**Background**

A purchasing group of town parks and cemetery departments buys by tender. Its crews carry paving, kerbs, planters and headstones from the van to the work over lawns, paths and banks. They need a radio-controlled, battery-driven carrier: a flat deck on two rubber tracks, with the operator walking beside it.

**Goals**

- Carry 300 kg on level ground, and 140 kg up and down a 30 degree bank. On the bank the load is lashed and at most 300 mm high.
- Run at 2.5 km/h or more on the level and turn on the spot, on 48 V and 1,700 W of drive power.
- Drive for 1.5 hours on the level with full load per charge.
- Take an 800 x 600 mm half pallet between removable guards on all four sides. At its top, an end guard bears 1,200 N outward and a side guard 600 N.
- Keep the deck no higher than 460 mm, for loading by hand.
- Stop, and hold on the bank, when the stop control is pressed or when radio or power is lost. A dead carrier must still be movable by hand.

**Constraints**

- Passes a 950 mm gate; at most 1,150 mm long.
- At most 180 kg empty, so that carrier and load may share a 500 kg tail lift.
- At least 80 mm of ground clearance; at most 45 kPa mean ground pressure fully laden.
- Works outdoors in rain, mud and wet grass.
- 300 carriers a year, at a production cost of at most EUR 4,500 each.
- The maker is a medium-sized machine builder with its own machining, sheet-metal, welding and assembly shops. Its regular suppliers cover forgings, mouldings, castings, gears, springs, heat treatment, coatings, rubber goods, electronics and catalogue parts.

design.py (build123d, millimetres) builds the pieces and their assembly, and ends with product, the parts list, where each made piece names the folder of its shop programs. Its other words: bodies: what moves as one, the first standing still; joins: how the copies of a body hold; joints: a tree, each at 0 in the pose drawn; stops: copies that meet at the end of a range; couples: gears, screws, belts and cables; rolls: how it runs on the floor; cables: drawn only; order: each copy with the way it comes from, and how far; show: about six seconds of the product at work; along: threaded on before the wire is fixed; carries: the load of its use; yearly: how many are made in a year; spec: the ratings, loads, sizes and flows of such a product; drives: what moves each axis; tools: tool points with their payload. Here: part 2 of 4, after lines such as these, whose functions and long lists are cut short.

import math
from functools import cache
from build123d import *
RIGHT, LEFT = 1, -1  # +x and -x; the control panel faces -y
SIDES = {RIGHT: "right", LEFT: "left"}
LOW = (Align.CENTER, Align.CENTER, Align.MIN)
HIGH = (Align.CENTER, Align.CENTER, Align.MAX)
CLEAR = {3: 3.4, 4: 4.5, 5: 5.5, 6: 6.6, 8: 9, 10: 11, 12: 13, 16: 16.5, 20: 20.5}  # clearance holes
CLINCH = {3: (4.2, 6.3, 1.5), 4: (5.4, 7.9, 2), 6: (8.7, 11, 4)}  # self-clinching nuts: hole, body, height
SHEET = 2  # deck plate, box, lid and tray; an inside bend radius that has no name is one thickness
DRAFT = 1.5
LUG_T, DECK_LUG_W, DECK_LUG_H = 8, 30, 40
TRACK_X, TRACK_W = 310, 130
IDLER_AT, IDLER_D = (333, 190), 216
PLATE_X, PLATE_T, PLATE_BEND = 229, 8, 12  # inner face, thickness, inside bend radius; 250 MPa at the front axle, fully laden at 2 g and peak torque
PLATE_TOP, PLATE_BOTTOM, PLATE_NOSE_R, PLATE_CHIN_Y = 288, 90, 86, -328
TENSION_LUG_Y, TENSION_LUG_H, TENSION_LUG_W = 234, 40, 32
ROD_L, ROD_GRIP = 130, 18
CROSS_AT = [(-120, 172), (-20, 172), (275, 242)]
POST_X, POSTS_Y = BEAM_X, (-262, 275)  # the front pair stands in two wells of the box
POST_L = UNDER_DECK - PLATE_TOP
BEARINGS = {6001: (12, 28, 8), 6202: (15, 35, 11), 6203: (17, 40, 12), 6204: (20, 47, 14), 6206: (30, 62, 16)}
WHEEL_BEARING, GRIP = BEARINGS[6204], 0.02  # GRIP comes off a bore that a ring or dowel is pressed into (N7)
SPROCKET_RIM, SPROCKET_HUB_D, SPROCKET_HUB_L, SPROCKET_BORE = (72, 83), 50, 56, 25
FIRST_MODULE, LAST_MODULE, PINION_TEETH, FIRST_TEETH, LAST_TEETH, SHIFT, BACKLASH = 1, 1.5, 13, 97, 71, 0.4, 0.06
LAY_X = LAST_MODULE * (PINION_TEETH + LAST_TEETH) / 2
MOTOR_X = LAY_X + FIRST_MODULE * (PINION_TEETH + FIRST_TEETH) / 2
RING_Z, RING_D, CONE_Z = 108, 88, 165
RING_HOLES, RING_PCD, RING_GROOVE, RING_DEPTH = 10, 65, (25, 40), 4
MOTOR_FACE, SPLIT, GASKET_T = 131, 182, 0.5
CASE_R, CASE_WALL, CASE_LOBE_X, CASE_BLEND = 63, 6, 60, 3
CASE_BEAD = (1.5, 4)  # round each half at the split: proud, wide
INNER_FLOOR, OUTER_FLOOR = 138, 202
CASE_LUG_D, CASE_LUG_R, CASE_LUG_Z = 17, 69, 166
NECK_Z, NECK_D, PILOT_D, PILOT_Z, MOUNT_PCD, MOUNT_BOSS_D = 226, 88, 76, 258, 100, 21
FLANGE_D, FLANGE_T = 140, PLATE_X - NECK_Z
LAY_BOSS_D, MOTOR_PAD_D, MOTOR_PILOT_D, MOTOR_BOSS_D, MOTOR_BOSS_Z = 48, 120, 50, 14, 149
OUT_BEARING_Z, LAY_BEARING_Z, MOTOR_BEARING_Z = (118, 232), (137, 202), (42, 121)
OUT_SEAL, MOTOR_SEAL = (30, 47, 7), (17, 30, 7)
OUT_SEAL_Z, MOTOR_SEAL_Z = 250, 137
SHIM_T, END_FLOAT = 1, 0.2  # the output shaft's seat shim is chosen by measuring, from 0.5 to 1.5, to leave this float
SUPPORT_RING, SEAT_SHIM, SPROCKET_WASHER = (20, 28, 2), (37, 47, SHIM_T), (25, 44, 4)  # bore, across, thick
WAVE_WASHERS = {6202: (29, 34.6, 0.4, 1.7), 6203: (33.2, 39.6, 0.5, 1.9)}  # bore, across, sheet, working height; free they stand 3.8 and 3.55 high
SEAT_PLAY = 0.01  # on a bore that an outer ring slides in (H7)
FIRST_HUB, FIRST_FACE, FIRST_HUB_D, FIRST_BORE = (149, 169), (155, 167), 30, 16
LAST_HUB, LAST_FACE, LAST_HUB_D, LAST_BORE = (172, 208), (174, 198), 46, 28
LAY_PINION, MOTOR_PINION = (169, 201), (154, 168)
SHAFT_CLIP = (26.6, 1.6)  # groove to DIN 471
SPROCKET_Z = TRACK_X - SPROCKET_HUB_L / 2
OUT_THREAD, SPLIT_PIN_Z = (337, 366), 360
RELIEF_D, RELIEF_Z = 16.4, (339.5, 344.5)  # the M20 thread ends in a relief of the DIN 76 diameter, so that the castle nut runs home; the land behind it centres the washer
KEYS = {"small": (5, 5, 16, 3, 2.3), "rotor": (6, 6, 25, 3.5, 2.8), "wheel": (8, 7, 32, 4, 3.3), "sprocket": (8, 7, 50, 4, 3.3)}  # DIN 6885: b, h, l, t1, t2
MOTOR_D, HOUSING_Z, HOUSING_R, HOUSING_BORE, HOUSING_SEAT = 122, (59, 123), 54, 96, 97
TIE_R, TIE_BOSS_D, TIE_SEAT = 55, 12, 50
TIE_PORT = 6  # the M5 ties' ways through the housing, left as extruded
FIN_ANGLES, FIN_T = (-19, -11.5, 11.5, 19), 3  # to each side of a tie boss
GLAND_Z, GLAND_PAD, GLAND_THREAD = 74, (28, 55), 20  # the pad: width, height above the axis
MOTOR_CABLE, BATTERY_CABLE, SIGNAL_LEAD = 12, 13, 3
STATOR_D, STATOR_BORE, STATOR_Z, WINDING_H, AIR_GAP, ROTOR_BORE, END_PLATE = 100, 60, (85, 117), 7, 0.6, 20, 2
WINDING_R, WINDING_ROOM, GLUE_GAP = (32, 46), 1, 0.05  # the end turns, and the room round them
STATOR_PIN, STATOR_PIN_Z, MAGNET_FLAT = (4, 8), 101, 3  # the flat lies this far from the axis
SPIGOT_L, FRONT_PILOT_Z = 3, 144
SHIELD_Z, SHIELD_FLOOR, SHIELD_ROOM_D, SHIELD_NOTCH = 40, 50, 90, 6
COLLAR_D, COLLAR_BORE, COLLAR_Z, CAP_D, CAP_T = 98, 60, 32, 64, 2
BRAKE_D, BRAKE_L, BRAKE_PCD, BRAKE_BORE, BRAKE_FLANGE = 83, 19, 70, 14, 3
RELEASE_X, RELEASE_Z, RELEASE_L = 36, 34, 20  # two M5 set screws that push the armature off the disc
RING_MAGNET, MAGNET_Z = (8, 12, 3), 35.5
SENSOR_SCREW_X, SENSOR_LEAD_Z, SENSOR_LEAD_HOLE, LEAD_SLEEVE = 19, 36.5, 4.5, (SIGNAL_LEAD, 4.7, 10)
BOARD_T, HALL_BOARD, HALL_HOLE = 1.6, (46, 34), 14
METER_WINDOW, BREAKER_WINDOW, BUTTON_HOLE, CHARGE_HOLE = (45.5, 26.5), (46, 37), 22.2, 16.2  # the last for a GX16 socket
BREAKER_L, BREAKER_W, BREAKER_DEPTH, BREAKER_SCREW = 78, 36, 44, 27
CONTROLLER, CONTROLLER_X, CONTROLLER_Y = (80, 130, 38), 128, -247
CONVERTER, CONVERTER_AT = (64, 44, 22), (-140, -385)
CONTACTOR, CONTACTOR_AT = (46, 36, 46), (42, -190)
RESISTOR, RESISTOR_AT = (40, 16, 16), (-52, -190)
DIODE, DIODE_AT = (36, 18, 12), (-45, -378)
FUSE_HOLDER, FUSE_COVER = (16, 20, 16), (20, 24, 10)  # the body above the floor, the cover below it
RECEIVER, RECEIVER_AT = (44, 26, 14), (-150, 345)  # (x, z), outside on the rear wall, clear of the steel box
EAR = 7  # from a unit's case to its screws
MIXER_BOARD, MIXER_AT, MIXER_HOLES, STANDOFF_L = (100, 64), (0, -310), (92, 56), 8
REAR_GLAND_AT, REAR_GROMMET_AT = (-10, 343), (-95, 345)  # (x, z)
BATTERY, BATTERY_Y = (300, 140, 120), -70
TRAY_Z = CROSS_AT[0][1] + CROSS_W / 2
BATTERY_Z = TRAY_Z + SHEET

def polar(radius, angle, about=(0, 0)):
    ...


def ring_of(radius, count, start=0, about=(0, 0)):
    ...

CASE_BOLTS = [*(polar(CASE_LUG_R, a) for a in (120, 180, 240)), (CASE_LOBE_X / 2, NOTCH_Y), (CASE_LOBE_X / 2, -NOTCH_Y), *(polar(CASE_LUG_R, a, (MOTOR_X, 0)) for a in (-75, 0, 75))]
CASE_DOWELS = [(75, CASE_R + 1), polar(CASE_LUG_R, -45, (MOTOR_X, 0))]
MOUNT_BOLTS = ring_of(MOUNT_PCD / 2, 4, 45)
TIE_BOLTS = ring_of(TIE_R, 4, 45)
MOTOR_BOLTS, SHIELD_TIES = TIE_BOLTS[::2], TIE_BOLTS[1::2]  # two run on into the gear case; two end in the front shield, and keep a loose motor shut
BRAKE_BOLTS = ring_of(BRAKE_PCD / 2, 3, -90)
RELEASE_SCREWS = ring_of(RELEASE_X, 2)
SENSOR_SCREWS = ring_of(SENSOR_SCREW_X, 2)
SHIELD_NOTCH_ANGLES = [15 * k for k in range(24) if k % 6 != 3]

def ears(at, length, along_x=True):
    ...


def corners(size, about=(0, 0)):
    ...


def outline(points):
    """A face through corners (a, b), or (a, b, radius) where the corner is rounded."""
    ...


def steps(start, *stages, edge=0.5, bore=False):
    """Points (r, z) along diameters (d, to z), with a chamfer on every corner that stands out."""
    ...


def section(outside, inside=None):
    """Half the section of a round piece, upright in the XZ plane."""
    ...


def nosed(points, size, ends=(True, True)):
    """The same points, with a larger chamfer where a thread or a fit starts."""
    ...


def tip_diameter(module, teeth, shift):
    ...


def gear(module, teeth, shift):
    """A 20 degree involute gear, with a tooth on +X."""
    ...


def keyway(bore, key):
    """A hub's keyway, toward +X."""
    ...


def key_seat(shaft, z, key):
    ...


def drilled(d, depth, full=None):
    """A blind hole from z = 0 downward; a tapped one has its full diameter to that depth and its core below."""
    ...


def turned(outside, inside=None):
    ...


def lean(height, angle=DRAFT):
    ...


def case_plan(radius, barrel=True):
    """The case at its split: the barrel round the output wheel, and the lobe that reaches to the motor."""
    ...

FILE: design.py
def case_shell(face, floor, radius, round_to, barrel=True):
    """That plan drawn from the split at face to floor, with a rounded edge there."""
    with BuildPart() as shell:
        extrude(Plane((0, 0, face), x_dir=(1, 0, 0), z_dir=(0, 0, floor - face)) * case_plan(radius, barrel), abs(floor - face), taper=DRAFT)
        fillet(shell.faces().sort_by(Axis.Z)[-1 if floor > face else 0].edges(), round_to)
    return shell.part


def boss(d, foot, top, round_to=0):
    """A drafted round boss on the Z axis, d across at its top."""
    with BuildPart() as piece:
        crown = (d / 2, top, round_to) if round_to else (d / 2, top)
        revolve(Plane.XZ * outline([(0, foot), (d / 2 + lean(abs(top - foot)), foot), crown, (0, top)]), Axis.Z)
    return piece.part


INNER_FACE = SPLIT - GASKET_T
ROOM_R = CASE_R - CASE_WALL
OUT_BOSS_Z = OUT_BEARING_Z[0] + BEARINGS[6204][2] + 1
LAY_BOSS_Z = LAY_BEARING_Z[0] + BEARINGS[6202][2]
OUT_FLOOR, LAY_FLOOR, LAY_RELIEF = OUT_BEARING_Z[0] - END_FLOAT - SHIM_T, LAY_BEARING_Z[0], 1
SPOT_D = 12
RING_HOLE = (5, 6)  # diameter and depth
DOWEL_D, DOWEL_L, DOWEL_HOLE = 6, 16, 10.5
CASE_TAP, MOUNT_TAP, MOTOR_TAP = (14.5, 12), (19.5, 16.5), (13, 11)  # drilled and tapped depth
MOTOR_TAPS = [(MOTOR_X + x, y) for x, y in MOTOR_BOLTS]


def lug_plan(stock=0):
    with BuildSketch() as plan:
        with Locations((-CASE_LUG_D / 4, 0)):
            SlotCenterToCenter(CASE_LUG_D / 2, CASE_LUG_D + 2 * lean(stock))
    return plan.sketch


def case_lug(face, top, round_to, stock):
    """The boss of a screw or dowel on the split, which runs back along -X into the wall."""
    with BuildPart() as lug:
        extrude(Plane((0, 0, face), x_dir=(1, 0, 0), z_dir=(0, 0, top - face)) * lug_plan(stock), abs(top - face), taper=DRAFT)
        fillet(lug.faces().sort_by(Axis.Z)[-1 if top > face else 0].edges(), round_to)
    return lug.part


CASE_LUGS = [Location((x, y, 0), math.degrees(math.atan2(y, x - min(max(x, 0), MOTOR_X)))) for x, y in (*CASE_BOLTS, *CASE_DOWELS)]


def foot_edges(shape, z, smallest, largest):
    """Where bosses within these radii meet a floor."""
    return shape.edges().filter_by(GeomType.CIRCLE).filter_by(lambda e: abs(e.arc_center.Z - z) < 0.01 and smallest < e.radius < largest)


def inner_case_room(stock=0):
    face, tip, inner = INNER_FACE + stock, RING_Z + 11, ROOM_R + lean(stock)
    with BuildPart() as room:
        revolve(Plane.XZ * outline([(0, face), (0, OUT_BOSS_Z), (29.5, OUT_BOSS_Z, 1), (30.5, tip, 3), (RING_D / 2 - 3, tip, 3), (ROOM_R - 0.5, CONE_Z + 1), (inner, face)]), Axis.Z)
        add(case_shell(face, INNER_FLOOR, inner, 3, barrel=False))
        with Locations((LAY_X, 0)):
            add(boss(LAY_BOSS_D, tip - 1, LAY_BOSS_Z + stock), mode=Mode.SUBTRACT)
        fillet(foot_edges(room, INNER_FLOOR, LAY_BOSS_D / 2, ROOM_R - CASE_WALL), CASE_BLEND)
        with Locations(*MOTOR_TAPS):
            add(boss(MOTOR_BOSS_D, INNER_FLOOR - 1, MOTOR_BOSS_Z, CASE_BLEND), mode=Mode.SUBTRACT)
    return room.part


def inner_case_body(stock=0):
    face, outer, floor = INNER_FACE + stock, CASE_R + lean(stock), RING_Z + RING_DEPTH
    with BuildPart() as pockets:
        revolve(Plane.XZ * outline([(RING_GROOVE[0] - 0.4, RING_Z), (RING_GROOVE[0], floor, 2), (RING_GROOVE[1], floor, 2), (RING_GROOVE[1] + 0.4, RING_Z)]), Axis.Z)
        with PolarLocations(RING_PCD / 2, RING_HOLES):
            add(boss(10, floor + 1, RING_Z), mode=Mode.SUBTRACT)
        add(boss(42, RING_Z, floor - 1, 2))
    with BuildPart() as case:
        revolve(Plane.XZ * outline([(0, RING_Z), (RING_D / 2, RING_Z, 1.5), (CASE_R - lean(INNER_FACE - CONE_Z), CONE_Z, 20), (outer, face), (0, face)]), Axis.Z)
        add(case_shell(face, INNER_FLOOR - CASE_WALL, outer, 4, barrel=False))
        fillet(foot_edges(case, INNER_FLOOR - CASE_WALL, RING_D / 2, ROOM_R), CASE_BLEND)
        with Locations((MOTOR_X, 0)):
            add(boss(MOTOR_PAD_D + 2 * lean(1 - stock), INNER_FLOOR, MOTOR_FACE - stock))
        add(case_shell(face, INNER_FACE - CASE_BEAD[1], outer + CASE_BEAD[0], 1))
        with Locations(*CASE_LUGS):
            add(case_lug(face, CASE_LUG_Z - 1.5, 1, stock))
        add(pockets.part, mode=Mode.SUBTRACT)
    return case.part


def bearing_seat(number, fit, mouth, floor, relief=0):
    """The room for a bearing: a lead-in at the mouth, and a relief in the floor that clears the inner ring."""
    d = BEARINGS[number][1] + fit
    way, inner = math.copysign(1, floor - mouth), BEARINGS[number][1] / 2 - 3.5
    below = [(inner, floor), (inner, floor + way * relief), (0, floor + way * relief)] if relief else [(0, floor)]
    with BuildPart() as seat:
        revolve(Plane.XZ * outline([(0, mouth - way), (d / 2 + 1.5, mouth - way), (d / 2, mouth + way * 0.5), (d / 2, floor), *below]), Axis.Z)
    return seat.part


def upward(*places, z):
    return [Location((x, y, z), (180, 0, 0)) for x, y in places]


@cache
def make_inner_case():
    with BuildPart() as case:
        add(inner_case_body())
        add(inner_case_room(), mode=Mode.SUBTRACT)
        add(bearing_seat(6204, SEAT_PLAY, OUT_BOSS_Z, OUT_FLOOR), mode=Mode.SUBTRACT)
        with Locations((LAY_X, 0)):
            add(bearing_seat(6202, SEAT_PLAY, LAY_BOSS_Z, LAY_FLOOR, LAY_RELIEF), mode=Mode.SUBTRACT)
        with Locations((MOTOR_X, 0, INNER_FLOOR)):
            Cylinder(MOTOR_PILOT_D / 2, 3 * CASE_WALL, mode=Mode.SUBTRACT)
        with Locations(*upward(*MOTOR_TAPS, z=MOTOR_FACE)):
            add(drilled(5, *MOTOR_TAP), mode=Mode.SUBTRACT)
        with Locations((MOTOR_X, 0, MOTOR_FACE)):
            Cone(MOTOR_PILOT_D / 2 + 0.5, MOTOR_PILOT_D / 2, 0.5, align=LOW, mode=Mode.SUBTRACT)
        with Locations(*[(x, y, CASE_LUG_Z) for x, y in CASE_BOLTS]):
            Cylinder(CLEAR[6] / 2, SPLIT - CASE_LUG_Z, align=LOW, mode=Mode.SUBTRACT)
            Cylinder(SPOT_D / 2, 2, align=HIGH, mode=Mode.SUBTRACT)
        with Locations(*[(x, y, INNER_FACE) for x, y in CASE_DOWELS]):
            add(drilled(DOWEL_D + 0.02, DOWEL_HOLE), mode=Mode.SUBTRACT)
        with Locations(*upward(*ring_of(RING_PCD / 2, RING_HOLES), z=RING_Z)):
            add(drilled(*RING_HOLE), mode=Mode.SUBTRACT)
    return case.part


OUTER_BACK = OUTER_FLOOR + CASE_WALL
LAY_END = LAY_BEARING_Z[1] + BEARINGS[6202][2]
LAY_SEAT_Z, OUT_SEAT_Z = LAY_END + WAVE_WASHERS[6202][3], OUT_BEARING_Z[1] + BEARINGS[6206][2]
THROAT_D, THROAT_Z, SEAL_SHOULDER_D = 68, 228, 44


def outer_case_room(stock=0):
    seat = BEARINGS[6206][1] / 2 - stock
    with BuildPart() as room:
        cored = [(THROAT_D / 2, THROAT_Z, 2), (seat, THROAT_Z), (seat - 1, OUT_SEAT_Z - stock, 3), (0, OUT_SEAT_Z - stock)] if stock else [(THROAT_D / 2, THROAT_Z, 2), (0, THROAT_Z)]
        revolve(Plane.XZ * outline([(0, SPLIT), (THROAT_D / 2 + 1, SPLIT), *cored]), Axis.Z)
        add(case_shell(SPLIT - stock, OUTER_FLOOR, ROOM_R + lean(stock), 3))
    return room.part


def outer_case_body(stock=0):
    face, foot = SPLIT - stock, OUTER_FLOOR + 1
    with BuildPart() as case:
        pilot = [(PILOT_D / 2 + stock + lean(PILOT_Z - NECK_Z), NECK_Z + stock), (PILOT_D / 2 + stock, PILOT_Z + stock)] if stock else [(PILOT_D / 2, NECK_Z), (PILOT_D / 2, PILOT_Z - 1), (PILOT_D / 2 - 1, PILOT_Z)]
        revolve(Plane.XZ * outline([(0, foot), (NECK_D / 2 + lean(NECK_Z - foot), foot), (NECK_D / 2 - lean(stock), NECK_Z + stock), *pilot, (0, PILOT_Z + stock)]), Axis.Z)
        add(case_shell(face, OUTER_BACK, CASE_R + lean(stock), 4))
        with Locations(*MOUNT_BOLTS):
            add(boss(MOUNT_BOSS_D - 2 * lean(stock), foot, NECK_Z + stock))
        with Locations((LAY_X, 0)):
            add(boss(LAY_BOSS_D, OUTER_BACK - 2, LAY_SEAT_Z + CASE_WALL, 4))
        fillet(foot_edges(case, OUTER_BACK, MOUNT_BOSS_D / 2, ROOM_R), CASE_BLEND)
        add(case_shell(face, SPLIT + CASE_BEAD[1], CASE_R + lean(stock) + CASE_BEAD[0], 1))
        with Locations(*CASE_LUGS):
            add(case_lug(face, OUTER_FLOOR + 1.5, 3, stock))
    return case.part


@cache
def make_outer_case():
    with BuildPart() as case:
        add(outer_case_body())
        add(outer_case_room(), mode=Mode.SUBTRACT)
        add(bearing_seat(6206, -GRIP, THROAT_Z, OUT_SEAT_Z), mode=Mode.SUBTRACT)
        revolve(section(steps(OUT_SEAT_Z - 1, (SEAL_SHOULDER_D, OUT_SEAL_Z), (OUT_SEAL[1], PILOT_Z), edge=0, bore=True)[:-1] + [(OUT_SEAL[1] / 2, PILOT_Z - 0.5), (OUT_SEAL[1] / 2 + 0.5, PILOT_Z)]), Axis.Z, mode=Mode.SUBTRACT)
        with Locations((LAY_X, 0)):
            add(bearing_seat(6202, SEAT_PLAY, OUTER_FLOOR, LAY_SEAT_Z), mode=Mode.SUBTRACT)
        with Locations(*upward(*CASE_BOLTS, z=SPLIT)):
            add(drilled(6, *CASE_TAP), mode=Mode.SUBTRACT)
        with Locations(*upward(*CASE_DOWELS, z=SPLIT)):
            add(drilled(DOWEL_D - GRIP, DOWEL_HOLE), mode=Mode.SUBTRACT)
        with Locations(*[(x, y, NECK_Z) for x, y in MOUNT_BOLTS]):
            add(drilled(10, *MOUNT_TAP), mode=Mode.SUBTRACT)
    return case.part


@cache
def make_case_gasket():
    with BuildPart() as gasket:
        with BuildSketch():
            add(case_plan(CASE_R))
            with Locations(*CASE_LUGS):
                add(lug_plan())
            add(case_plan(ROOM_R), mode=Mode.SUBTRACT)
            with Locations(*CASE_BOLTS, *CASE_DOWELS):
                Circle(CLEAR[6] / 2, mode=Mode.SUBTRACT)
        extrude(amount=GASKET_T)
    return gasket.part


@cache
def make_drive_flange():
    with BuildPart() as flange:
        with BuildSketch():
            Circle(FLANGE_D / 2)
            Circle(PILOT_D / 2 + 0.15, mode=Mode.SUBTRACT)
            with Locations(*MOUNT_BOLTS):
                Circle(CLEAR[10] / 2, mode=Mode.SUBTRACT)
        extrude(amount=FLANGE_T)
    return flange.part


# ---------------------------------------------------------------- shafts and gears

SLIP, TIGHT = 0.02, 0.01  # off a shaft that a keyed hub slides on; on a bearing's seat (k6)
# Both gear wheels are warmed to 150 C and pressed home. Their grip carries the rated torque; the keys share the peaks
FIRST_SEAT, LAST_SEAT = FIRST_BORE + 0.03, LAST_BORE + 0.04
SUPPORT_Z, SPROCKET_SHOULDER = OUT_BEARING_Z[0] + BEARINGS[6204][2], SPROCKET_Z - SPROCKET_WASHER[2]
OUTPUT_SHAFT = nosed(steps(OUT_BEARING_Z[0], (20 + TIGHT, SUPPORT_Z + SUPPORT_RING[2]), (24, LAST_HUB[0] - 4), (LAST_SEAT, LAST_HUB[1]), (36, OUT_BEARING_Z[1]), (30 + TIGHT, SPROCKET_SHOULDER), (SPROCKET_BORE - SLIP, OUT_THREAD[0]), (20, RELIEF_Z[0]), (RELIEF_D, RELIEF_Z[1]), (20, OUT_THREAD[1])), 1.8, (False, True))
LAYSHAFT = steps(LAY_BEARING_Z[0], (15 + TIGHT, FIRST_HUB[0] + 0.5), (FIRST_SEAT, LAY_PINION[0]), (tip_diameter(LAST_MODULE, PINION_TEETH, SHIFT), LAY_PINION[1]), (15 + TIGHT, LAY_END))
ROTOR_Z, ROTOR_SEAT, MAGNET_SHOULDER = (STATOR_Z[0] - END_PLATE, STATOR_Z[1] + END_PLATE), ROTOR_BORE + 0.03, MAGNET_Z + RING_MAGNET[2]
MOTOR_SHAFT = steps(MAGNET_Z - 1, (RING_MAGNET[0] - 2 * SLIP, MAGNET_SHOULDER), (12 + TIGHT, SHIELD_FLOOR), (BRAKE_BORE - SLIP, ROTOR_Z[0] - 1), (ROTOR_SEAT, ROTOR_Z[1]), (24, MOTOR_BEARING_Z[1]), (17 + TIGHT, FRONT_PILOT_Z), (11, MOTOR_PINION[0]), (tip_diameter(FIRST_MODULE, PINION_TEETH, SHIFT), MOTOR_PINION[1]))
KEY_AT = {"brake": (BRAKE_BORE, SHIELD_FLOOR + BRAKE_FLANGE + 8, KEYS["small"]), "rotor": (ROTOR_BORE, sum(ROTOR_Z) / 2, KEYS["rotor"]), "first": (FIRST_BORE, sum(FIRST_HUB) / 2, KEYS["small"]),
          "last": (LAST_BORE, sum(LAST_HUB) / 2, KEYS["wheel"]), "sprocket": (SPROCKET_BORE, TRACK_X - 0.5, KEYS["sprocket"])}


def tooth_gaps(module, teeth, shift, face):
    """What the hob takes from a blank."""
    with BuildPart() as gaps:
        with BuildSketch(Plane.XY.offset(face[0])):
            Circle(tip_diameter(module, teeth, shift) / 2 + 1)
            add(gear(module, teeth, shift), mode=Mode.SUBTRACT)
        extrude(amount=face[1] - face[0])
    return gaps.part


@cache
def make_output_shaft():
    with BuildPart() as shaft:
        revolve(section(OUTPUT_SHAFT), Axis.Z)
        with Locations((0, 0, LAST_HUB[0])):
            add(Pos(0, 0, -SHAFT_CLIP[1]) * make_ring(SHAFT_CLIP[0], LAST_BORE + 2, SHAFT_CLIP[1]), mode=Mode.SUBTRACT)
        add([key_seat(*KEY_AT["last"]), key_seat(*KEY_AT["sprocket"])], mode=Mode.SUBTRACT)
        with Locations(Location((0, 0, SPLIT_PIN_Z), (0, 90, 0))):
            Cylinder(4 / 2, SPROCKET_BORE, mode=Mode.SUBTRACT)
    return shaft.part


@cache
def make_layshaft():
    with BuildPart() as shaft:
        revolve(section(LAYSHAFT), Axis.Z)
        add([tooth_gaps(LAST_MODULE, PINION_TEETH, SHIFT, LAY_PINION), key_seat(*KEY_AT["first"])], mode=Mode.SUBTRACT)
    return shaft.part


@cache
def make_motor_shaft():
    with BuildPart() as shaft:
        revolve(section(MOTOR_SHAFT), Axis.Z)
        add([tooth_gaps(FIRST_MODULE, PINION_TEETH, SHIFT, MOTOR_PINION), key_seat(*KEY_AT["brake"]), key_seat(*KEY_AT["rotor"])], mode=Mode.SUBTRACT)
        with Locations((MAGNET_FLAT, 0, MAGNET_SHOULDER)):
            Box(RING_MAGNET[0], RING_MAGNET[0], RING_MAGNET[0], align=(Align.MIN, Align.CENTER, Align.MAX), mode=Mode.SUBTRACT)  # milled in line with the rotor's keyway
    return shaft.part


def wheel_blank(module, teeth, face, hub, hub_d, bore):
    return steps(hub[0], (hub_d, face[0]), (tip_diameter(module, teeth, -SHIFT), face[1]), (hub_d, hub[1]), edge=0), steps(hub[0], (bore, hub[1]), bore=True)


FIRST_BLANK = wheel_blank(FIRST_MODULE, FIRST_TEETH, FIRST_FACE, FIRST_HUB, FIRST_HUB_D, FIRST_BORE)
LAST_BLANK = wheel_blank(LAST_MODULE, LAST_TEETH, LAST_FACE, LAST_HUB, LAST_HUB_D, LAST_BORE)


def gear_wheel(blank, module, teeth, face, hub, bore, key):
    with BuildPart() as wheel:
        revolve(section(*blank), Axis.Z)
        add(tooth_gaps(module, teeth, -SHIFT, face), mode=Mode.SUBTRACT)
        extrude(Plane.XY.offset(hub[0]) * keyway(bore, key), hub[1] - hub[0], mode=Mode.SUBTRACT)
    return wheel.part


@cache
def make_first_wheel():
    return gear_wheel(FIRST_BLANK, FIRST_MODULE, FIRST_TEETH, FIRST_FACE, FIRST_HUB, FIRST_BORE, KEYS["small"])


@cache
def make_output_wheel():
    return gear_wheel(LAST_BLANK, LAST_MODULE, LAST_TEETH, LAST_FACE, LAST_HUB, LAST_BORE, KEYS["wheel"])


# ---------------------------------------------------------------- motor


def housing_section():
    """The extruded profile: smooth panels, a tie boss between fins at each corner, and a flat for the gland at +Y."""
    with BuildSketch() as profile:
        Circle(HOUSING_R)
        with Locations(*TIE_BOLTS):
            Circle(TIE_BOSS_D / 2)
        for angle in FIN_ANGLES:
            with PolarLocations(HOUSING_R, 4, 45 + angle):
                SlotOverall(MOTOR_D - 2 * HOUSING_R - 2, FIN_T)
        Rectangle(*GLAND_PAD, align=(Align.CENTER, Align.MIN))
        Circle(HOUSING_BORE / 2, mode=Mode.SUBTRACT)
        with Locations(*TIE_BOLTS):
            Circle(TIE_PORT / 2, mode=Mode.SUBTRACT)
    return profile.sketch


HOUSING_INSIDE = steps(HOUSING_Z[0], (HOUSING_SEAT, HOUSING_Z[0] + SPIGOT_L + 1), (HOUSING_BORE, STATOR_Z[0]), (STATOR_D + GLUE_GAP, HOUSING_Z[1]), bore=True)
FRONT_BEARING_END = MOTOR_BEARING_Z[1] + BEARINGS[6203][2] + WAVE_WASHERS[6203][3]
WINDING_RECESS = (WINDING_R[0] - WINDING_ROOM, WINDING_R[1] + WINDING_ROOM, STATOR_Z[1] + WINDING_H + WINDING_ROOM)  # from and to radius, floor
FRONT_SHIELD = (steps(HOUSING_Z[1] - SPIGOT_L, (STATOR_D, HOUSING_Z[1]), (MOTOR_D, MOTOR_FACE), (MOTOR_PILOT_D - 0.04, FRONT_PILOT_Z)),
                steps(HOUSING_Z[1] - SPIGOT_L, (BEARINGS[6203][1] + SEAT_PLAY, FRONT_BEARING_END), (27, MOTOR_SEAL_Z), (MOTOR_SEAL[1], FRONT_PILOT_Z), bore=True))
REAR_SHIELD = (steps(COLLAR_Z, (COLLAR_D, SHIELD_Z), (MOTOR_D, HOUSING_Z[0]), (HOUSING_SEAT - 0.1, HOUSING_Z[0] + SPIGOT_L), edge=0.8),
               steps(COLLAR_Z, (COLLAR_BORE, SHIELD_Z), (22, MOTOR_BEARING_Z[0]), (BEARINGS[6001][1] - GRIP, SHIELD_FLOOR), (SHIELD_ROOM_D, HOUSING_Z[0] + SPIGOT_L), bore=True))
CAP_Z = (COLLAR_Z - CAP_T, COLLAR_Z + 2.2)
SENSOR_CAP = steps(CAP_Z[0], (CAP_D, COLLAR_Z), (COLLAR_BORE + 0.09, CAP_Z[1]), edge=0.6), [(0, CAP_Z[0]), (0, COLLAR_Z), (COLLAR_BORE / 2 - 2, COLLAR_Z), (COLLAR_BORE / 2 - 2, CAP_Z[1])]
BRAKE_TAP, SENSOR_TAP = (8.2, 7), (8, 6.8)
TIE_SPOT_D = 10


@cache
def make_motor_housing():
    with BuildPart() as housing:
        extrude(Plane.XY.offset(HOUSING_Z[0]) * housing_section(), HOUSING_Z[1] - HOUSING_Z[0], dir=(0, 0, 1))
        revolve(section(HOUSING_INSIDE), Axis.Z, mode=Mode.SUBTRACT)
        with Locations(Location((0, 0, GLAND_Z), (-90, 0, 0))):
            Cylinder(GLAND_THREAD / 2, MOTOR_D, align=LOW, mode=Mode.SUBTRACT)  # M20 x 1.5 for the gland
        with Locations(Location((0, 0, STATOR_PIN_Z), (-90, 0, 0))):
            Cylinder((STATOR_PIN[0] - GRIP) / 2, MOTOR_D, align=LOW, mode=Mode.SUBTRACT)  # for the pin that clocks the stator
    return housing.part


@cache
def make_front_shield():
    with BuildPart() as shield:
        revolve(section(*FRONT_SHIELD), Axis.Z)
        with BuildSketch(Plane.XY.offset(WINDING_RECESS[2])):
            Circle(WINDING_RECESS[1])
            Circle(WINDING_RECESS[0], mode=Mode.SUBTRACT)
        extrude(amount=-WINDING_H, mode=Mode.SUBTRACT)
        for d, places in ((CLEAR[5], MOTOR_BOLTS), (5, SHIELD_TIES)):
            with Locations(*[(x, y, MOTOR_FACE) for x, y in places]):
                Cylinder(d / 2, MOTOR_FACE - HOUSING_Z[1], align=HIGH, mode=Mode.SUBTRACT)  # the ties' holes are tapped through
    return shield.part


@cache
def make_rear_shield():
    with BuildPart() as shield:
        revolve(section(*REAR_SHIELD), Axis.Z)
        with Locations(*[(x, y, TIE_SEAT) for x, y in TIE_BOLTS]):
            Cylinder(CLEAR[5] / 2, HOUSING_Z[0] - TIE_SEAT, align=LOW, mode=Mode.SUBTRACT)
        with BuildSketch(Plane.XY.offset(SHIELD_Z)):
            with PolarLocations(TIE_R + TIE_SPOT_D / 2, 4, 45):
                SlotCenterToCenter(TIE_SPOT_D, TIE_SPOT_D)
            with Locations(*[polar(MOTOR_D / 2 - 1, a) for a in SHIELD_NOTCH_ANGLES]):
                Circle(SHIELD_NOTCH / 2)
        extrude(amount=TIE_SEAT - SHIELD_Z, mode=Mode.SUBTRACT)
        with Locations(*[(x, y, SHIELD_FLOOR) for x, y in BRAKE_BOLTS]):
            add(drilled(4, *BRAKE_TAP), mode=Mode.SUBTRACT)
        with Locations(*[(x, y, COLLAR_Z) for x, y in RELEASE_SCREWS]):
            Cylinder(5 / 2, SHIELD_FLOOR - COLLAR_Z, align=LOW, mode=Mode.SUBTRACT)  # M5
        with Locations(*upward(*SENSOR_SCREWS, z=SHIELD_Z)):
            add(drilled(3, *SENSOR_TAP), mode=Mode.SUBTRACT)
        with Locations(Location((0, 0, SENSOR_LEAD_Z), (-90, 0, 0))):
            Cylinder(SENSOR_LEAD_HOLE / 2, COLLAR_D / 2 + 1, align=LOW, mode=Mode.SUBTRACT)
    return shield.part


@cache
def make_sensor_cap():
    with BuildPart() as cap:
        revolve(section(*SENSOR_CAP), Axis.Z)
    return cap.part


def board(size, holes):
    with BuildPart() as laminate:
        with BuildSketch():
            RectangleRounded(*size, 2)
            for x, y, d in holes:
                with Locations((x, y)):
                    Circle(d / 2, mode=Mode.SUBTRACT)
        extrude(amount=BOARD_T)
    return laminate.part


@cache
def make_hall_board():
    return board(HALL_BOARD, [(0, 0, HALL_HOLE), *((x, y, 3.2) for x, y in SENSOR_SCREWS)])


@cache
def make_mixer_board():
    return board(MIXER_BOARD, [(x, y, 3.2) for x, y in corners(MIXER_HOLES)])


# ---------------------------------------------------------------- bought: standard parts


@cache
def make_ring(bore, d, length):
    """Washers, shims, sleeves and ring magnets."""
    with BuildPart() as ring:
        Cylinder(d / 2, length, align=LOW)
        Cylinder(bore / 2, length, align=LOW, mode=Mode.SUBTRACT)
    return ring.part


@cache
def make_bearing_ring(number, outer):
    bore, d, width = BEARINGS[number]
    race = bore + 0.32 * (d - bore)
    if outer:
        return turned(steps(0, (d, width), edge=0.3), steps(0, (race + 0.6, width), edge=0, bore=True))
    return turned(steps(0, (race, width), edge=0), steps(0, (bore, width), edge=0.3, bore=True))


def hexagon(flats, height):
    with BuildPart() as head:
        corner = flats / math.sqrt(3)
        revolve(section(steps(0, (2 * corner + 0.02, height), edge=min(corner - flats / 2, height / 4))), Axis.Z)
        with BuildSketch():
            RegularPolygon(corner, 6)
        extrude(amount=height, mode=Mode.INTERSECT)
    return head.part


def shank(d, length):
    return turned(nosed(steps(-length, (d, 0), edge=0.1), min(0.12 * d, 0.6), (True, False))[:2] + [(d / 2, 0)])


SOCKET_HEADS = {4: (7, 3), 5: (8.5, 4), 6: (10, 5), 8: (13, 6), 10: (16, 8)}  # ISO 4762: head, key
BUTTON_HEADS = {3: (5.7, 1.65, 2), 4: (7.6, 2.2, 2.5), 6: (10.5, 3.3, 4), 8: (14, 4.4, 5)}  # ISO 7380: head, height, key
NUTS = {"ISO7040 M8": (8, 13, 6.8, 9.2), "ISO7040 M12": (12, 18, 10.8, 14.4), "ISO7040 M16": (16, 24, 14.8, 19.6), "ISO4032 M20": (20, 30, 18, 18)}


@cache
def make_screw(d, length, button=False):
    head, height, key = BUTTON_HEADS[d] if button else (SOCKET_HEADS[d][0], d, SOCKET_HEADS[d][1])
    crown = [(head / 2, 0.15 * height), (0.45 * head, 0.4 * height), (0.2 * head + 0.2, height)] if button else [(head / 2, 0.9 * height), (head / 2 - 0.09 * d, height)]
    with BuildPart() as screw:
        add(shank(d, length))
        revolve(section([(head / 2, 0), *crown]), Axis.Z)
        with BuildSketch(Plane.XY.offset(height)):
            RegularPolygon(key / 2, 6, major_radius=False)
        extrude(amount=-0.55 * height, mode=Mode.SUBTRACT)
    return screw.part


@cache
def make_release_screw():  # ISO 4026
    with BuildPart() as screw:
        add(shank(5, RELEASE_L))
        with BuildSketch():
            RegularPolygon(2.5 / 2, 6, major_radius=False)
        extrude(amount=-3, mode=Mode.SUBTRACT)
    return screw.part


SHOULDER_SCREW = (10, 10, 13, (6.25, 2.8), (16, 7))  # ISO 7379, M8: the shoulder across and long, thread, neck, head


@cache
def make_shoulder_screw():
    d, length, thread_l, neck, head = SHOULDER_SCREW
    with BuildPart() as screw:
        revolve(section(steps(-thread_l, (8, -neck[1]), (neck[0], 0), (d, length), (head[0], length + head[1]), edge=0.3)), Axis.Z)
        with BuildSketch(Plane.XY.offset(length + head[1])):
            RegularPolygon(5 / 2, 6, major_radius=False)
        extrude(amount=-4.2, mode=Mode.SUBTRACT)
    return screw.part


@cache
def make_wave_washer(number):  # three waves, at its working height
    bore, d, sheet, height = WAVE_WASHERS[number]
    wave = (height - sheet) / 2
    rims = [Edge.make_spline([(*polar(r, a), wave + wave * math.cos(math.radians(3 * a))) for a in range(0, 360, 10)], periodic=True) for r in (bore / 2, d / 2)]
    with BuildPart() as washer:
        extrude(Face.make_surface_from_curves(*rims), sheet, dir=(0, 0, 1))
    return washer.part


@cache
def make_nut(name):
    d, flats, height, over_all = NUTS[name]
    with BuildPart() as nut:
        add(hexagon(flats, height))
        if over_all > height:
            revolve(section([(0.47 * flats, height), (0.47 * flats, (height + over_all) / 2), (0.4 * flats, over_all)]), Axis.Z)
        Cylinder(d / 2, over_all, align=LOW, mode=Mode.SUBTRACT)
    return nut.part


@cache
def make_clinch_nut(d):
    hole, body, height = CLINCH[d]
    return turned(steps(-0.9, (hole, 0), (body, height), edge=0), steps(-0.9, (d, height), edge=0, bore=True))


CASTLE_NUT = (30, 16, 22, 4.5)  # DIN 935 M20: flats, hexagon, height, slots


@cache
def make_castle_nut():
    flats, low, height, slot = CASTLE_NUT
    with BuildPart() as nut:
        add(hexagon(flats, low))
        Cylinder(flats / 2 - 1, height, align=LOW)
        Cylinder(20 / 2, height, align=LOW, mode=Mode.SUBTRACT)
        with Locations(*[Location((0, 0, low), a) for a in (0, 60, 120)]):
            Box(2 * flats, slot, height, align=LOW, mode=Mode.SUBTRACT)
    return nut.part


@cache
def make_split_pin():  # ISO 1234, 4 x 36, its legs opened behind the nut
    wire, eye, grip, leg, spread = 3.6, 7.1, CASTLE_NUT[0] - 2, 6, 50
    with BuildPart() as pin:
        for way in (-1, 1):
            with BuildSketch(mode=Mode.PRIVATE) as half:
                Circle(wire / 2)
                with Locations((way * (0.05 - wire), 0)):
                    Rectangle(2 * wire, 2 * wire, mode=Mode.SUBTRACT)
            with BuildLine(Plane.XZ, mode=Mode.PRIVATE) as path:
                FilletPolyline((0, 0), (0, -grip - 2), polar(leg, way * spread - 90, (0, -grip - 2)), radius=4)
            sweep(half.sketch, path.line)
        with Locations(Location((0, 0, eye / 2 - 0.6), (90, 0, 0))):
            Cylinder(eye / 2, wire)
            Cylinder((eye - wire) / 2, wire, mode=Mode.SUBTRACT)
    return pin.part


@cache
def make_rod():
    return shank(12, ROD_L)


@cache
def make_dowel(d, length):
    return turned(steps(0, (d, length), edge=d / 10))


@cache
def make_key(which):
    width, height, length = KEYS[which][:3]
    with BuildPart() as key:
        with BuildSketch():
            SlotOverall(length, width)
        extrude(amount=height)
        chamfer(key.faces().sort_by(Axis.Z)[0].edges() + key.faces().sort_by(Axis.Z)[-1].edges(), 0.3)
    return key.part

@cache
def make_circlip(groove, thickness, width, lug, hole, gap, in_bore):
    """DIN 472 in a bore, DIN 471 on a shaft: an eccentric ring that thins toward its two lugs."""
    way, r = -1 if in_bore else 1, groove / 2
    with BuildPart() as clip:
        with BuildSketch():
            rims = [(0, r), (way * 0.2 * width, r + way * 0.8 * width)]
            for (y, radius), mode in zip(rims[::-way], (Mode.ADD, Mode.SUBTRACT)):
                with Locations((0, y)):
                    Circle(radius, mode=mode)
            eye = r + way * (lug / 2 + 0.2)
            with PolarLocations(eye, 2, 270 - math.degrees((gap + lug) / 2 / eye), 2 * math.degrees((gap + lug) / eye)):
                Circle(lug / 2)
                Circle(hole / 2, mode=Mode.SUBTRACT)
            Rectangle(gap + 0.4, 2 * r, align=(Align.CENTER, Align.MAX), mode=Mode.SUBTRACT)
        extrude(amount=thickness)
    return clip.part


@cache
def make_shaft_seal(shaft, d, width):  # the air side lies on z = 0
    r, room = shaft / 2, (d - shaft) / 2
    ring = [(0.93, 0), (1, 0.1), (1, 0.9), (0.93, 1), (0.76, 1), (0.72, 0.95), (0.72, 0.28)]
    lips = [(0.3, 0.28), (0.25, 0.42), (0.3, 0.56), (0.3, 0.76), (0.36, 0.8), (0.36, 0.88), (0.3, 0.95), (0.23, 0.95), (0, 0.72), (0.205, 0.28), (0.22, 0)]
    with BuildPart() as seal:
        revolve(Plane.XZ * outline([*((r + a * room, b * width) for a, b in ring), *((r + a * width, b * width) for a, b in lips)]), Axis.Z)
    return seal.part


GROMMETS = {12: (SIGNAL_LEAD, 16), 20: (MOTOR_CABLE, 23.5)}  # hole: bore, flange
TIES = {12: ("Hall lead tie", SIGNAL_LEAD), 20: ("Motor cable tie", MOTOR_CABLE)}  # hole: the tie behind it that takes a pull, and the cable that it grips
TIE_BAND, TIE_HEAD = (1.3, 4.8), (5.6, 8)


@cache
def make_grommet(hole):  # slit, so that it goes round its cable after the plug has passed; the hole squeezes the slit shut
    bore, flange = GROMMETS[hole]
    with BuildPart() as grommet:
        rim = [(flange / 2, -SHEET - 2, 0.8), (flange / 2, -SHEET, 0.8), (hole / 2, -SHEET), (hole / 2, 0), (flange / 2, 0, 0.8), (flange / 2, 2, 0.8)]
        revolve(section(rim, [(bore / 2, -SHEET - 2, 0.4), (bore / 2, 2, 0.4)]), Axis.Z)
    return grommet.part


@cache
def make_cable_tie(hole):
    d, (thickness, width) = TIES[hole][1], TIE_BAND
    with BuildPart() as tie:
        with BuildSketch():
            Circle(d / 2 + thickness)
            Rectangle(d / 2 + TIE_HEAD[0], TIE_HEAD[1], align=(Align.MIN, Align.CENTER))
            Circle(d / 2, mode=Mode.SUBTRACT)
        extrude(amount=width)
    return tie.part


GLAND_FLATS, GLAND_H, GLAND_ENTRY, GLAND_NUT = 25, 27, 8, (26, 6)


@cache
def make_gland():  # sealing ring, body and dome nut as one
    with BuildPart() as gland:
        revolve(section([(GLAND_THREAD / 2 - 0.7, -GLAND_ENTRY), (GLAND_THREAD / 2, 0.7 - GLAND_ENTRY), (GLAND_THREAD / 2, 0), (12, 0), (12, GLAND_H - 8), (11, GLAND_H - 3), (8, GLAND_H)]), Axis.Z)
        with Locations((0, 0, 1)):
            add(hexagon(GLAND_FLATS, 5.5))
        with Locations((0, 0, 7.5)):
            add(hexagon(GLAND_FLATS, 10))
        Cylinder(BATTERY_CABLE / 2, 3 * GLAND_H, mode=Mode.SUBTRACT)
    return gland.part


# ---------------------------------------------------------------- bought: inside the motor

SLOTS, POLES = 12, 10
# Commutation is set by the parts: the stator's groove lies behind the first tooth of phase U and runs on the housing's pin, the tie screws clock the rear shield with its Hall board,
# and the rotor's keyway and the ring magnet's flat each lie under a north pole. Their play adds up to 1.8 degrees, 9 electrical


@cache
def make_stator():
    with BuildPart() as stack:
        with BuildSketch(Plane.XY.offset(STATOR_Z[0])):
            Circle(STATOR_D / 2)
            Circle(STATOR_BORE / 2, mode=Mode.SUBTRACT)
            with PolarLocations(STATOR_BORE / 2, SLOTS, 180 / SLOTS):
                Rectangle(6, 2, mode=Mode.SUBTRACT)
                with Locations((9, 0)):
                    RectangleRounded(13, 10, 2, mode=Mode.SUBTRACT)
            with Locations((0, GLAND_PAD[1] - STATOR_PIN[1] - 0.2)):
                Rectangle(STATOR_PIN[0] + 0.1, STATOR_PIN[1], align=(Align.CENTER, Align.MIN), mode=Mode.SUBTRACT)
        extrude(amount=STATOR_Z[1] - STATOR_Z[0])
    return stack.part


THERMISTOR_AT = (-16, 35, STATOR_Z[0] - WINDING_H)


@cache
def make_windings():
    with BuildPart() as windings:
        for z in (STATOR_Z[0] - WINDING_H, STATOR_Z[1]):
            revolve(Plane.XZ * outline([(WINDING_R[0], z, 3), (WINDING_R[1], z, 3), (WINDING_R[1], z + WINDING_H, 3), (WINDING_R[0], z + WINDING_H, 3)]), Axis.Z)
        with BuildSketch(Plane.XY.offset(STATOR_Z[0] - WINDING_H / 2)):
            with PolarLocations(STATOR_BORE / 2 + 9, SLOTS, 180 / SLOTS):
                RectangleRounded(12, 9, 2)
        extrude(amount=STATOR_Z[1] - STATOR_Z[0] + WINDING_H)
        with Locations(THERMISTOR_AT):
            Box(8, 4, 3)  # the thermistor, laced to the end turns
    return windings.part


@cache
def make_rotor():
    r = STATOR_BORE / 2 - AIR_GAP
    with BuildPart() as rotor:
        revolve(section(steps(ROTOR_Z[0], (2 * r - 2, STATOR_Z[0]), (2 * r, STATOR_Z[1]), (2 * r - 2, ROTOR_Z[1]), edge=0), steps(ROTOR_Z[0], (ROTOR_BORE, ROTOR_Z[1]), bore=True)), Axis.Z)
        with BuildSketch(Plane.XY.offset(ROTOR_Z[0])):
            with PolarLocations(21, POLES):
                Circle(3)
            with PolarLocations(r, POLES, 180 / POLES):
                Rectangle(6, 1)
            add(keyway(ROTOR_BORE, KEYS["rotor"]))
        extrude(amount=ROTOR_Z[1] - ROTOR_Z[0], mode=Mode.SUBTRACT)
    return rotor.part


@cache
def make_ring_magnet():
    with BuildPart() as magnet:
        with BuildSketch():
            Circle(RING_MAGNET[1] / 2)
            with BuildSketch(mode=Mode.SUBTRACT):
                Circle(RING_MAGNET[0] / 2)
                with Locations((MAGNET_FLAT + SLIP, 0)):
                    Rectangle(RING_MAGNET[0], RING_MAGNET[0], align=(Align.MIN, Align.CENTER), mode=Mode.SUBTRACT)
        extrude(amount=RING_MAGNET[2])
    return magnet.part


BRAKE_DISC, BRAKE_HUB, BRAKE_AIR = (60, 4), (24, 16), 0.25  # a slim brake, drawn released: it holds, and takes an emergency stop (90 J); the controllers do the service braking
ARMATURE_Z = BRAKE_FLANGE + BRAKE_DISC[1] + 2 * BRAKE_AIR


@cache
def make_brake_body():  # friction flange, sleeves, armature and coil body
    with BuildPart() as body:
        revolve(section(steps(0, (BRAKE_D, BRAKE_FLANGE), edge=0), steps(0, (BRAKE_HUB[0] + 1, BRAKE_FLANGE), edge=0, bore=True)), Axis.Z)
        revolve(section(steps(ARMATURE_Z, (BRAKE_D - 1, ARMATURE_Z + 3), (BRAKE_D, BRAKE_L)), steps(ARMATURE_Z, (BRAKE_HUB[0] + 1, BRAKE_L), edge=0, bore=True)), Axis.Z)
        with Locations(*BRAKE_BOLTS):
            Cylinder(4, ARMATURE_Z + 1, align=LOW)
            Cylinder(4.3 / 2, BRAKE_L, align=LOW, mode=Mode.SUBTRACT)
        with Locations(*RELEASE_SCREWS):
            Cylinder(CLEAR[6] / 2, BRAKE_FLANGE, align=LOW, mode=Mode.SUBTRACT)
    return body.part


@cache
def make_brake_disc():
    with BuildPart() as disc:
        start = BRAKE_FLANGE + BRAKE_AIR
        revolve(section(steps(start, (BRAKE_DISC[0], start + BRAKE_DISC[1]), (BRAKE_HUB[0], start + BRAKE_HUB[1]), edge=0), steps(start, (BRAKE_BORE, start + BRAKE_HUB[1]), bore=True)), Axis.Z)
        extrude(keyway(BRAKE_BORE, KEYS["small"]), start + BRAKE_HUB[1], mode=Mode.SUBTRACT)
    return disc.part


# ---------------------------------------------------------------- bought: electrics. Panel parts face +Z from the panel's front

EAR_T, POST_H = 3, 8
CONTROLLER_POSTS = {"plus": (-14, 48), "minus": (14, 48), "motor": (0, -48), "hall": (0, -12), "signal": (0, 14)}
CONTACTOR_POSTS = {"in": (-12, 0), "out": (12, 0)}
CONVERTER_PLUGS = {"in": (-16, 0), "out": (16, 0)}
RESISTOR_POSTS = {"in": (12, 0), "out": (-12, 0)}
DIODE_POSTS = {"anode": (-10, 0), "cathode": (10, 0)}
FUSE_TABS = {"in": (0, 7), "out": (0, -2)}
SOCKET_D = {"motor": 18, "hall": 10, "signal": 10, "in": 12, "out": 12, "battery": 24}  # a motor's two plugs pass the bare holes in the box floor
BATTERY_SOCKET, BATTERY_FUSE = (70, 45), (-80, 45)
BATTERY_PLUG, PLUG_NOSE = (32, 42), (20, 34)  # across, high; across, from the plug's axis


def unit(size, posts=(), sockets=(), along_x=True, fins=0):
    """A cased unit on z = 0, with two screw ears, and terminal posts and keyed sockets on top."""
    length = size[0] if along_x else size[1]
    with BuildPart() as case:
        with BuildSketch():
            RectangleRounded(size[0], size[1], 3)
        extrude(amount=size[2])
        with BuildSketch():
            SlotCenterToCenter(length + 2 * EAR, 12, rotation=0 if along_x else 90)
            with Locations(*ears((0, 0), length, along_x)):
                Circle(CLEAR[4] / 2, mode=Mode.SUBTRACT)
        extrude(amount=EAR_T)
        if fins:
            with Locations(*[(way * size[0] / 2, 0, size[2] * (k + 1) / (fins + 1)) for way in (-1, 1) for k in range(fins)]):
                Box(8, size[1], 3, mode=Mode.SUBTRACT)
        for at in posts:
            with Locations((*at, size[2])):
                Cylinder(5, POST_H, align=LOW)
        for name, at in sockets:
            with Locations((*at, size[2])):
                Cylinder(SOCKET_D[name] / 2, POST_H, align=LOW)
                with Locations((0, SOCKET_D[name] / 2)):
                    Box(2, 2, POST_H, align=LOW)
    return case.part


@cache
def make_controller():
    return unit(CONTROLLER, list(CONTROLLER_POSTS.values())[:2], list(CONTROLLER_POSTS.items())[2:], False, 5)


@cache
def make_converter():
    return unit(CONVERTER, sockets=CONVERTER_PLUGS.items())


@cache
def make_contactor():
    return unit(CONTACTOR, CONTACTOR_POSTS.values())


@cache
def make_precharge_resistor():
    return unit(RESISTOR, RESISTOR_POSTS.values())


@cache
def make_charge_diode():
    return unit(DIODE, DIODE_POSTS.values())


@cache
def make_fuse_holder():  # snaps into the floor from below, where its sealed cover comes off
    with BuildPart() as holder:
        with Locations((0, 0, -SHEET)):
            Box(*FUSE_COVER, align=HIGH)
            chamfer(holder.faces().sort_by(Axis.Z)[0].edges(), 1)
            Box(FUSE_HOLDER[0] - 0.4, FUSE_HOLDER[1] - 0.4, FUSE_HOLDER[2] + SHEET, align=LOW)
        Box(8, FUSE_HOLDER[1] + 1.2, 2, align=LOW)  # catches
        with Locations(*[(x, y, FUSE_HOLDER[2]) for x, y in FUSE_TABS.values()]):
            Box(6.3, 0.8, POST_H, align=LOW)
    return holder.part


@cache
def make_receiver():
    return unit(RECEIVER)


@cache
def make_battery():  # no terminal is bare: a keyed socket, and the main fuse under a sealed cover
    with BuildPart() as pack:
        Box(*BATTERY, align=LOW)
        fillet(pack.edges(), 4)
        with BuildSketch(Plane.XY.offset(BATTERY[2])):
            with Locations(BATTERY_FUSE):
                RectangleRounded(60, 26, 4)
            add(Pos(BATTERY_SOCKET) * battery_socket(0))
        extrude(amount=2 * POST_H)
    return pack.part


def battery_socket(play):
    with BuildSketch() as socket:
        Circle(SOCKET_D["battery"] / 2 + play)
        with Locations((0, SOCKET_D["battery"] / 2)):
            Rectangle(3 + 2 * play, 3 + 2 * play)
    return socket.sketch


PLUG_OUTLET = REAR_GLAND_AT[1] - BATTERY_Z - BATTERY[2]


@cache
def make_battery_plug():
    with BuildPart() as plug:
        Cylinder(BATTERY_PLUG[0] / 2, BATTERY_PLUG[1], align=LOW)
        fillet(plug.faces().sort_by(Axis.Z)[-1].edges(), 2)
        with Locations(Location((0, 0, PLUG_OUTLET), (0, -90, 0))):
            Cylinder(PLUG_NOSE[0] / 2, PLUG_NOSE[1], align=LOW)
        extrude(battery_socket(0.02), 2 * POST_H, mode=Mode.SUBTRACT)
    return plug.part


METER, METER_DEPTH = (48, 29), 21


@cache
def make_voltmeter():
    with BuildPart() as meter:
        Box(*METER, 2, align=LOW)
        chamfer(meter.faces().sort_by(Axis.Z)[-1].edges(), 0.8)
        Box(METER_WINDOW[0] - 0.4, METER_WINDOW[1] - 0.4, METER_DEPTH, align=HIGH)
        with Locations((0, 0, 2)):
            Box(38, 19, 1, mode=Mode.SUBTRACT)  # the window of the digits
        with Locations((0, 0, -SHEET)):
            Box(METER_WINDOW[0] + 1.2, 8, 2, align=HIGH)  # catches behind the panel
    return meter.part


NOSE_H, BREAKER_TERMINAL = 12, 26
TOGGLE_AT, TOGGLE_R, TOGGLE_L, TOGGLE_W, TOGGLE_SWING = (-9, NOSE_H - 3), 7, 13.5, BREAKER_W - 4, 70


@cache
def make_breaker():
    with BuildPart() as breaker:
        with Locations((0, 0, -SHEET)):
            Box(BREAKER_L, BREAKER_W, BREAKER_DEPTH, align=HIGH)
            Box(45, BREAKER_W, SHEET + NOSE_H, align=LOW)
        chamfer(breaker.faces().sort_by(Axis.Z)[-1].edges().filter_by(Axis.Y), 1.5)
        chamfer(breaker.faces().sort_by(Axis.Z)[0].edges().filter_by(Axis.X), 1)
        with Locations((0, 0, NOSE_H)):
            Box(45, 0.6, 1, mode=Mode.SUBTRACT)  # between the poles
            with Locations((7, -9), (7, 9)):
                Box(3, 5, 1, mode=Mode.SUBTRACT)  # flag windows
        with Locations(*[Location((way * BREAKER_L / 2, pole * 9, -SHEET - BREAKER_TERMINAL), (0, 90, 0)) for way in (-1, 1) for pole in (-1, 1)]):
            Cylinder(4, 4, mode=Mode.SUBTRACT)  # terminals
        with Locations(Location((TOGGLE_AT[0], 0, TOGGLE_AT[1]), (90, 0, 0))):
            Cylinder(TOGGLE_R + 0.1, TOGGLE_W + 0.2, mode=Mode.SUBTRACT)
    return breaker.part


@cache
def make_breaker_toggle():
    with BuildPart() as toggle:
        with BuildSketch(Plane.XZ):
            with Locations(Location((*TOGGLE_AT, 0), 90 + TOGGLE_SWING / 2)):
                Circle(TOGGLE_R)
                with Locations((TOGGLE_L / 2, 0)):
                    SlotCenterToCenter(TOGGLE_L, 5)
        extrude(amount=TOGGLE_W / 2, both=True)
        with Locations((TOGGLE_AT[0], 0, TOGGLE_AT[1] + TOGGLE_R)):
            Box(2 * TOGGLE_L + 5, 5, TOGGLE_L, align=LOW, mode=Mode.SUBTRACT)
    return toggle.part


BUTTON_DEPTH, BUTTON_TRAVEL = 37, 3


@cache
def make_button_body():
    with BuildPart() as body:
        revolve(section([(10, -30), (10, -16), (11, -16), (11, 0), (12.5, 0), (12.5, 1.4), (11.7, 2.2)]), Axis.Z)
        with Locations(*[(x, 0, -30) for x in (-5.5, 0, 5.5)]):
            Box(0.5, 2.8, BUTTON_DEPTH - 30, align=HIGH)
        with Locations((0, 0, -0.3 - BUTTON_TRAVEL)):
            Cylinder(8.6, 9, align=LOW, mode=Mode.SUBTRACT)
    return body.part


@cache
def make_button():
    return turned(steps(-0.3, (17, 2.5), edge=0.25))


@cache
def make_palm_button():  # pressed in, its head still clears the switch's rim
    return turned([(8.5, -0.3), (8.5, 6), (19, 6), (20, 7), (20, 13), (17, 16)])


@cache
def make_panel_nut(thread, flats, height):
    with BuildPart() as nut:
        with BuildSketch():
            RegularPolygon(flats / 2, 6, major_radius=False)
            Circle(thread / 2 + 0.04, mode=Mode.SUBTRACT)
        extrude(amount=height)
    return nut.part


@cache
def make_charge_socket():  # GX16, from behind the panel
    with BuildPart() as socket:
        revolve(section(steps(-9.5, (16, -4.5), (19, -SHEET), (16, 9.5), edge=0.3)), Axis.Z)
        with Locations((0, 0, -1)):
            Cylinder(6.6, 11, align=LOW, mode=Mode.SUBTRACT)
        with Locations((0, 0, -14)):
            with PolarLocations(3.8, 3, 30):
                Cylinder(1, 21.5, align=LOW)
    return socket.part


@cache
def make_dust_cap():
    return turned([(11, 2), (11, 9.5), (9.5, 11)], [(8, 2), (8, 9.5), (0, 9.5), (0, 11)])


# ---------------------------------------------------------------- where each copy stands, what it moves with, and how it gets there

AT, BODIES, JOINS, JOINTS, COUPLES, STOPS, DRIVES = {}, {"frame": []}, [], [], [], [], []
UP, DOWN, FRONT, REAR = (0, 0, 1), (0, 0, -1), (0, -1, 0), (0, 1, 0)
FLIP = Rot(180, 0, 0)


def put(name, at, body="frame"):
    AT.setdefault(name, []).append(at)
    BODIES.setdefault(body, []).append(copy := f"{name}-{len(AT[name])}")
    return copy


def join(how, copy, *others):
    JOINS.extend([copy, other, how] for other in others)


def step(copies, way=None, travel=0, **more):
    return {"put": [copies] if isinstance(copies, str) else list(copies), **({"from": list(way), "travel": travel} if way else {}), **more}


def group(name, *stages):
    return {"group": name, "steps": list(stages)}


def up(z):
    return Pos(0, 0, z)


def across(side, x, at=(0, 0), turn=0):
    """A frame on one side of the carrier: Z points outward, X rearward."""
    return Plane((side * x, *at), x_dir=(0, *polar(1, turn)), z_dir=(side, 0, 0)).location


def axis_of(frame, axis=(0, 0, 1)):
    return tuple(round(v, 6) for v in (frame * Pos(axis)).position - frame.position)


def hinge(name, frame, on="frame"):
    JOINTS.append({"name": name, "type": "hinge", "on": on, "moves": name, "at": list(frame.position), "axis": [1, 0, 0]})
    return name


def bearing(number, at, inner_body, outer_body, seat=None, shaft=None):
    """seat and shaft: the copies that grip its rings; a ring without one slides."""
    rings = [put(f"Bearing {number} inner ring", at, inner_body), put(f"Bearing {number} outer ring", at, outer_body)]
    for ring, holder in zip(rings, (shaft, seat)):
        if holder:
            join("press", ring, holder)
    return rings


def tension_lug(side, x, way):
    """On a plate's face at x; way is 1 where it stands outward."""
    return put("Tension lug", Plane((side * x, TENSION_LUG_Y + LUG_T * (side * way < 0), IDLER_AT[1]), x_dir=(side * way, 0, 0), z_dir=(0, side * way, 0)).location)


def chassis():
    plates = {side: put(f"Side plate {SIDES[side]}", across(side, PLATE_X)) for side in SIDES}
    members = [put("Crossmember", Pos(0, y, z)) for y, z in CROSS_AT]
    posts = {side: [put("Post", Plane((side * POST_X, y, PLATE_TOP + POST_L / 2), x_dir=UP, z_dir=(side, 0, 0)).location) for y in POSTS_Y] for side in SIDES}
    lugs = [tension_lug(side, PLATE_X, -1) for side in SIDES]
    tray = put("Battery tray", Location((0, BATTERY_Y, TRAY_Z), 90))
    for side, lug in zip(SIDES, lugs):
        join("weld", plates[side], *members, *posts[side], lug)
    join("weld", tray, *members[:2])
    return [group("chassis", step(plates[RIGHT]), step(lugs[0], (-1, 0, 0), 40), step(members, (-1, 0, 0), 60),
                  group("left cheek", step(plates[LEFT]), step(lugs[1], (1, 0, 0), 40)), step("@left cheek", (-1, 0, 0), 60), step(posts[RIGHT] + posts[LEFT], UP, 20), step(tray, UP, 120)), step("@chassis")]
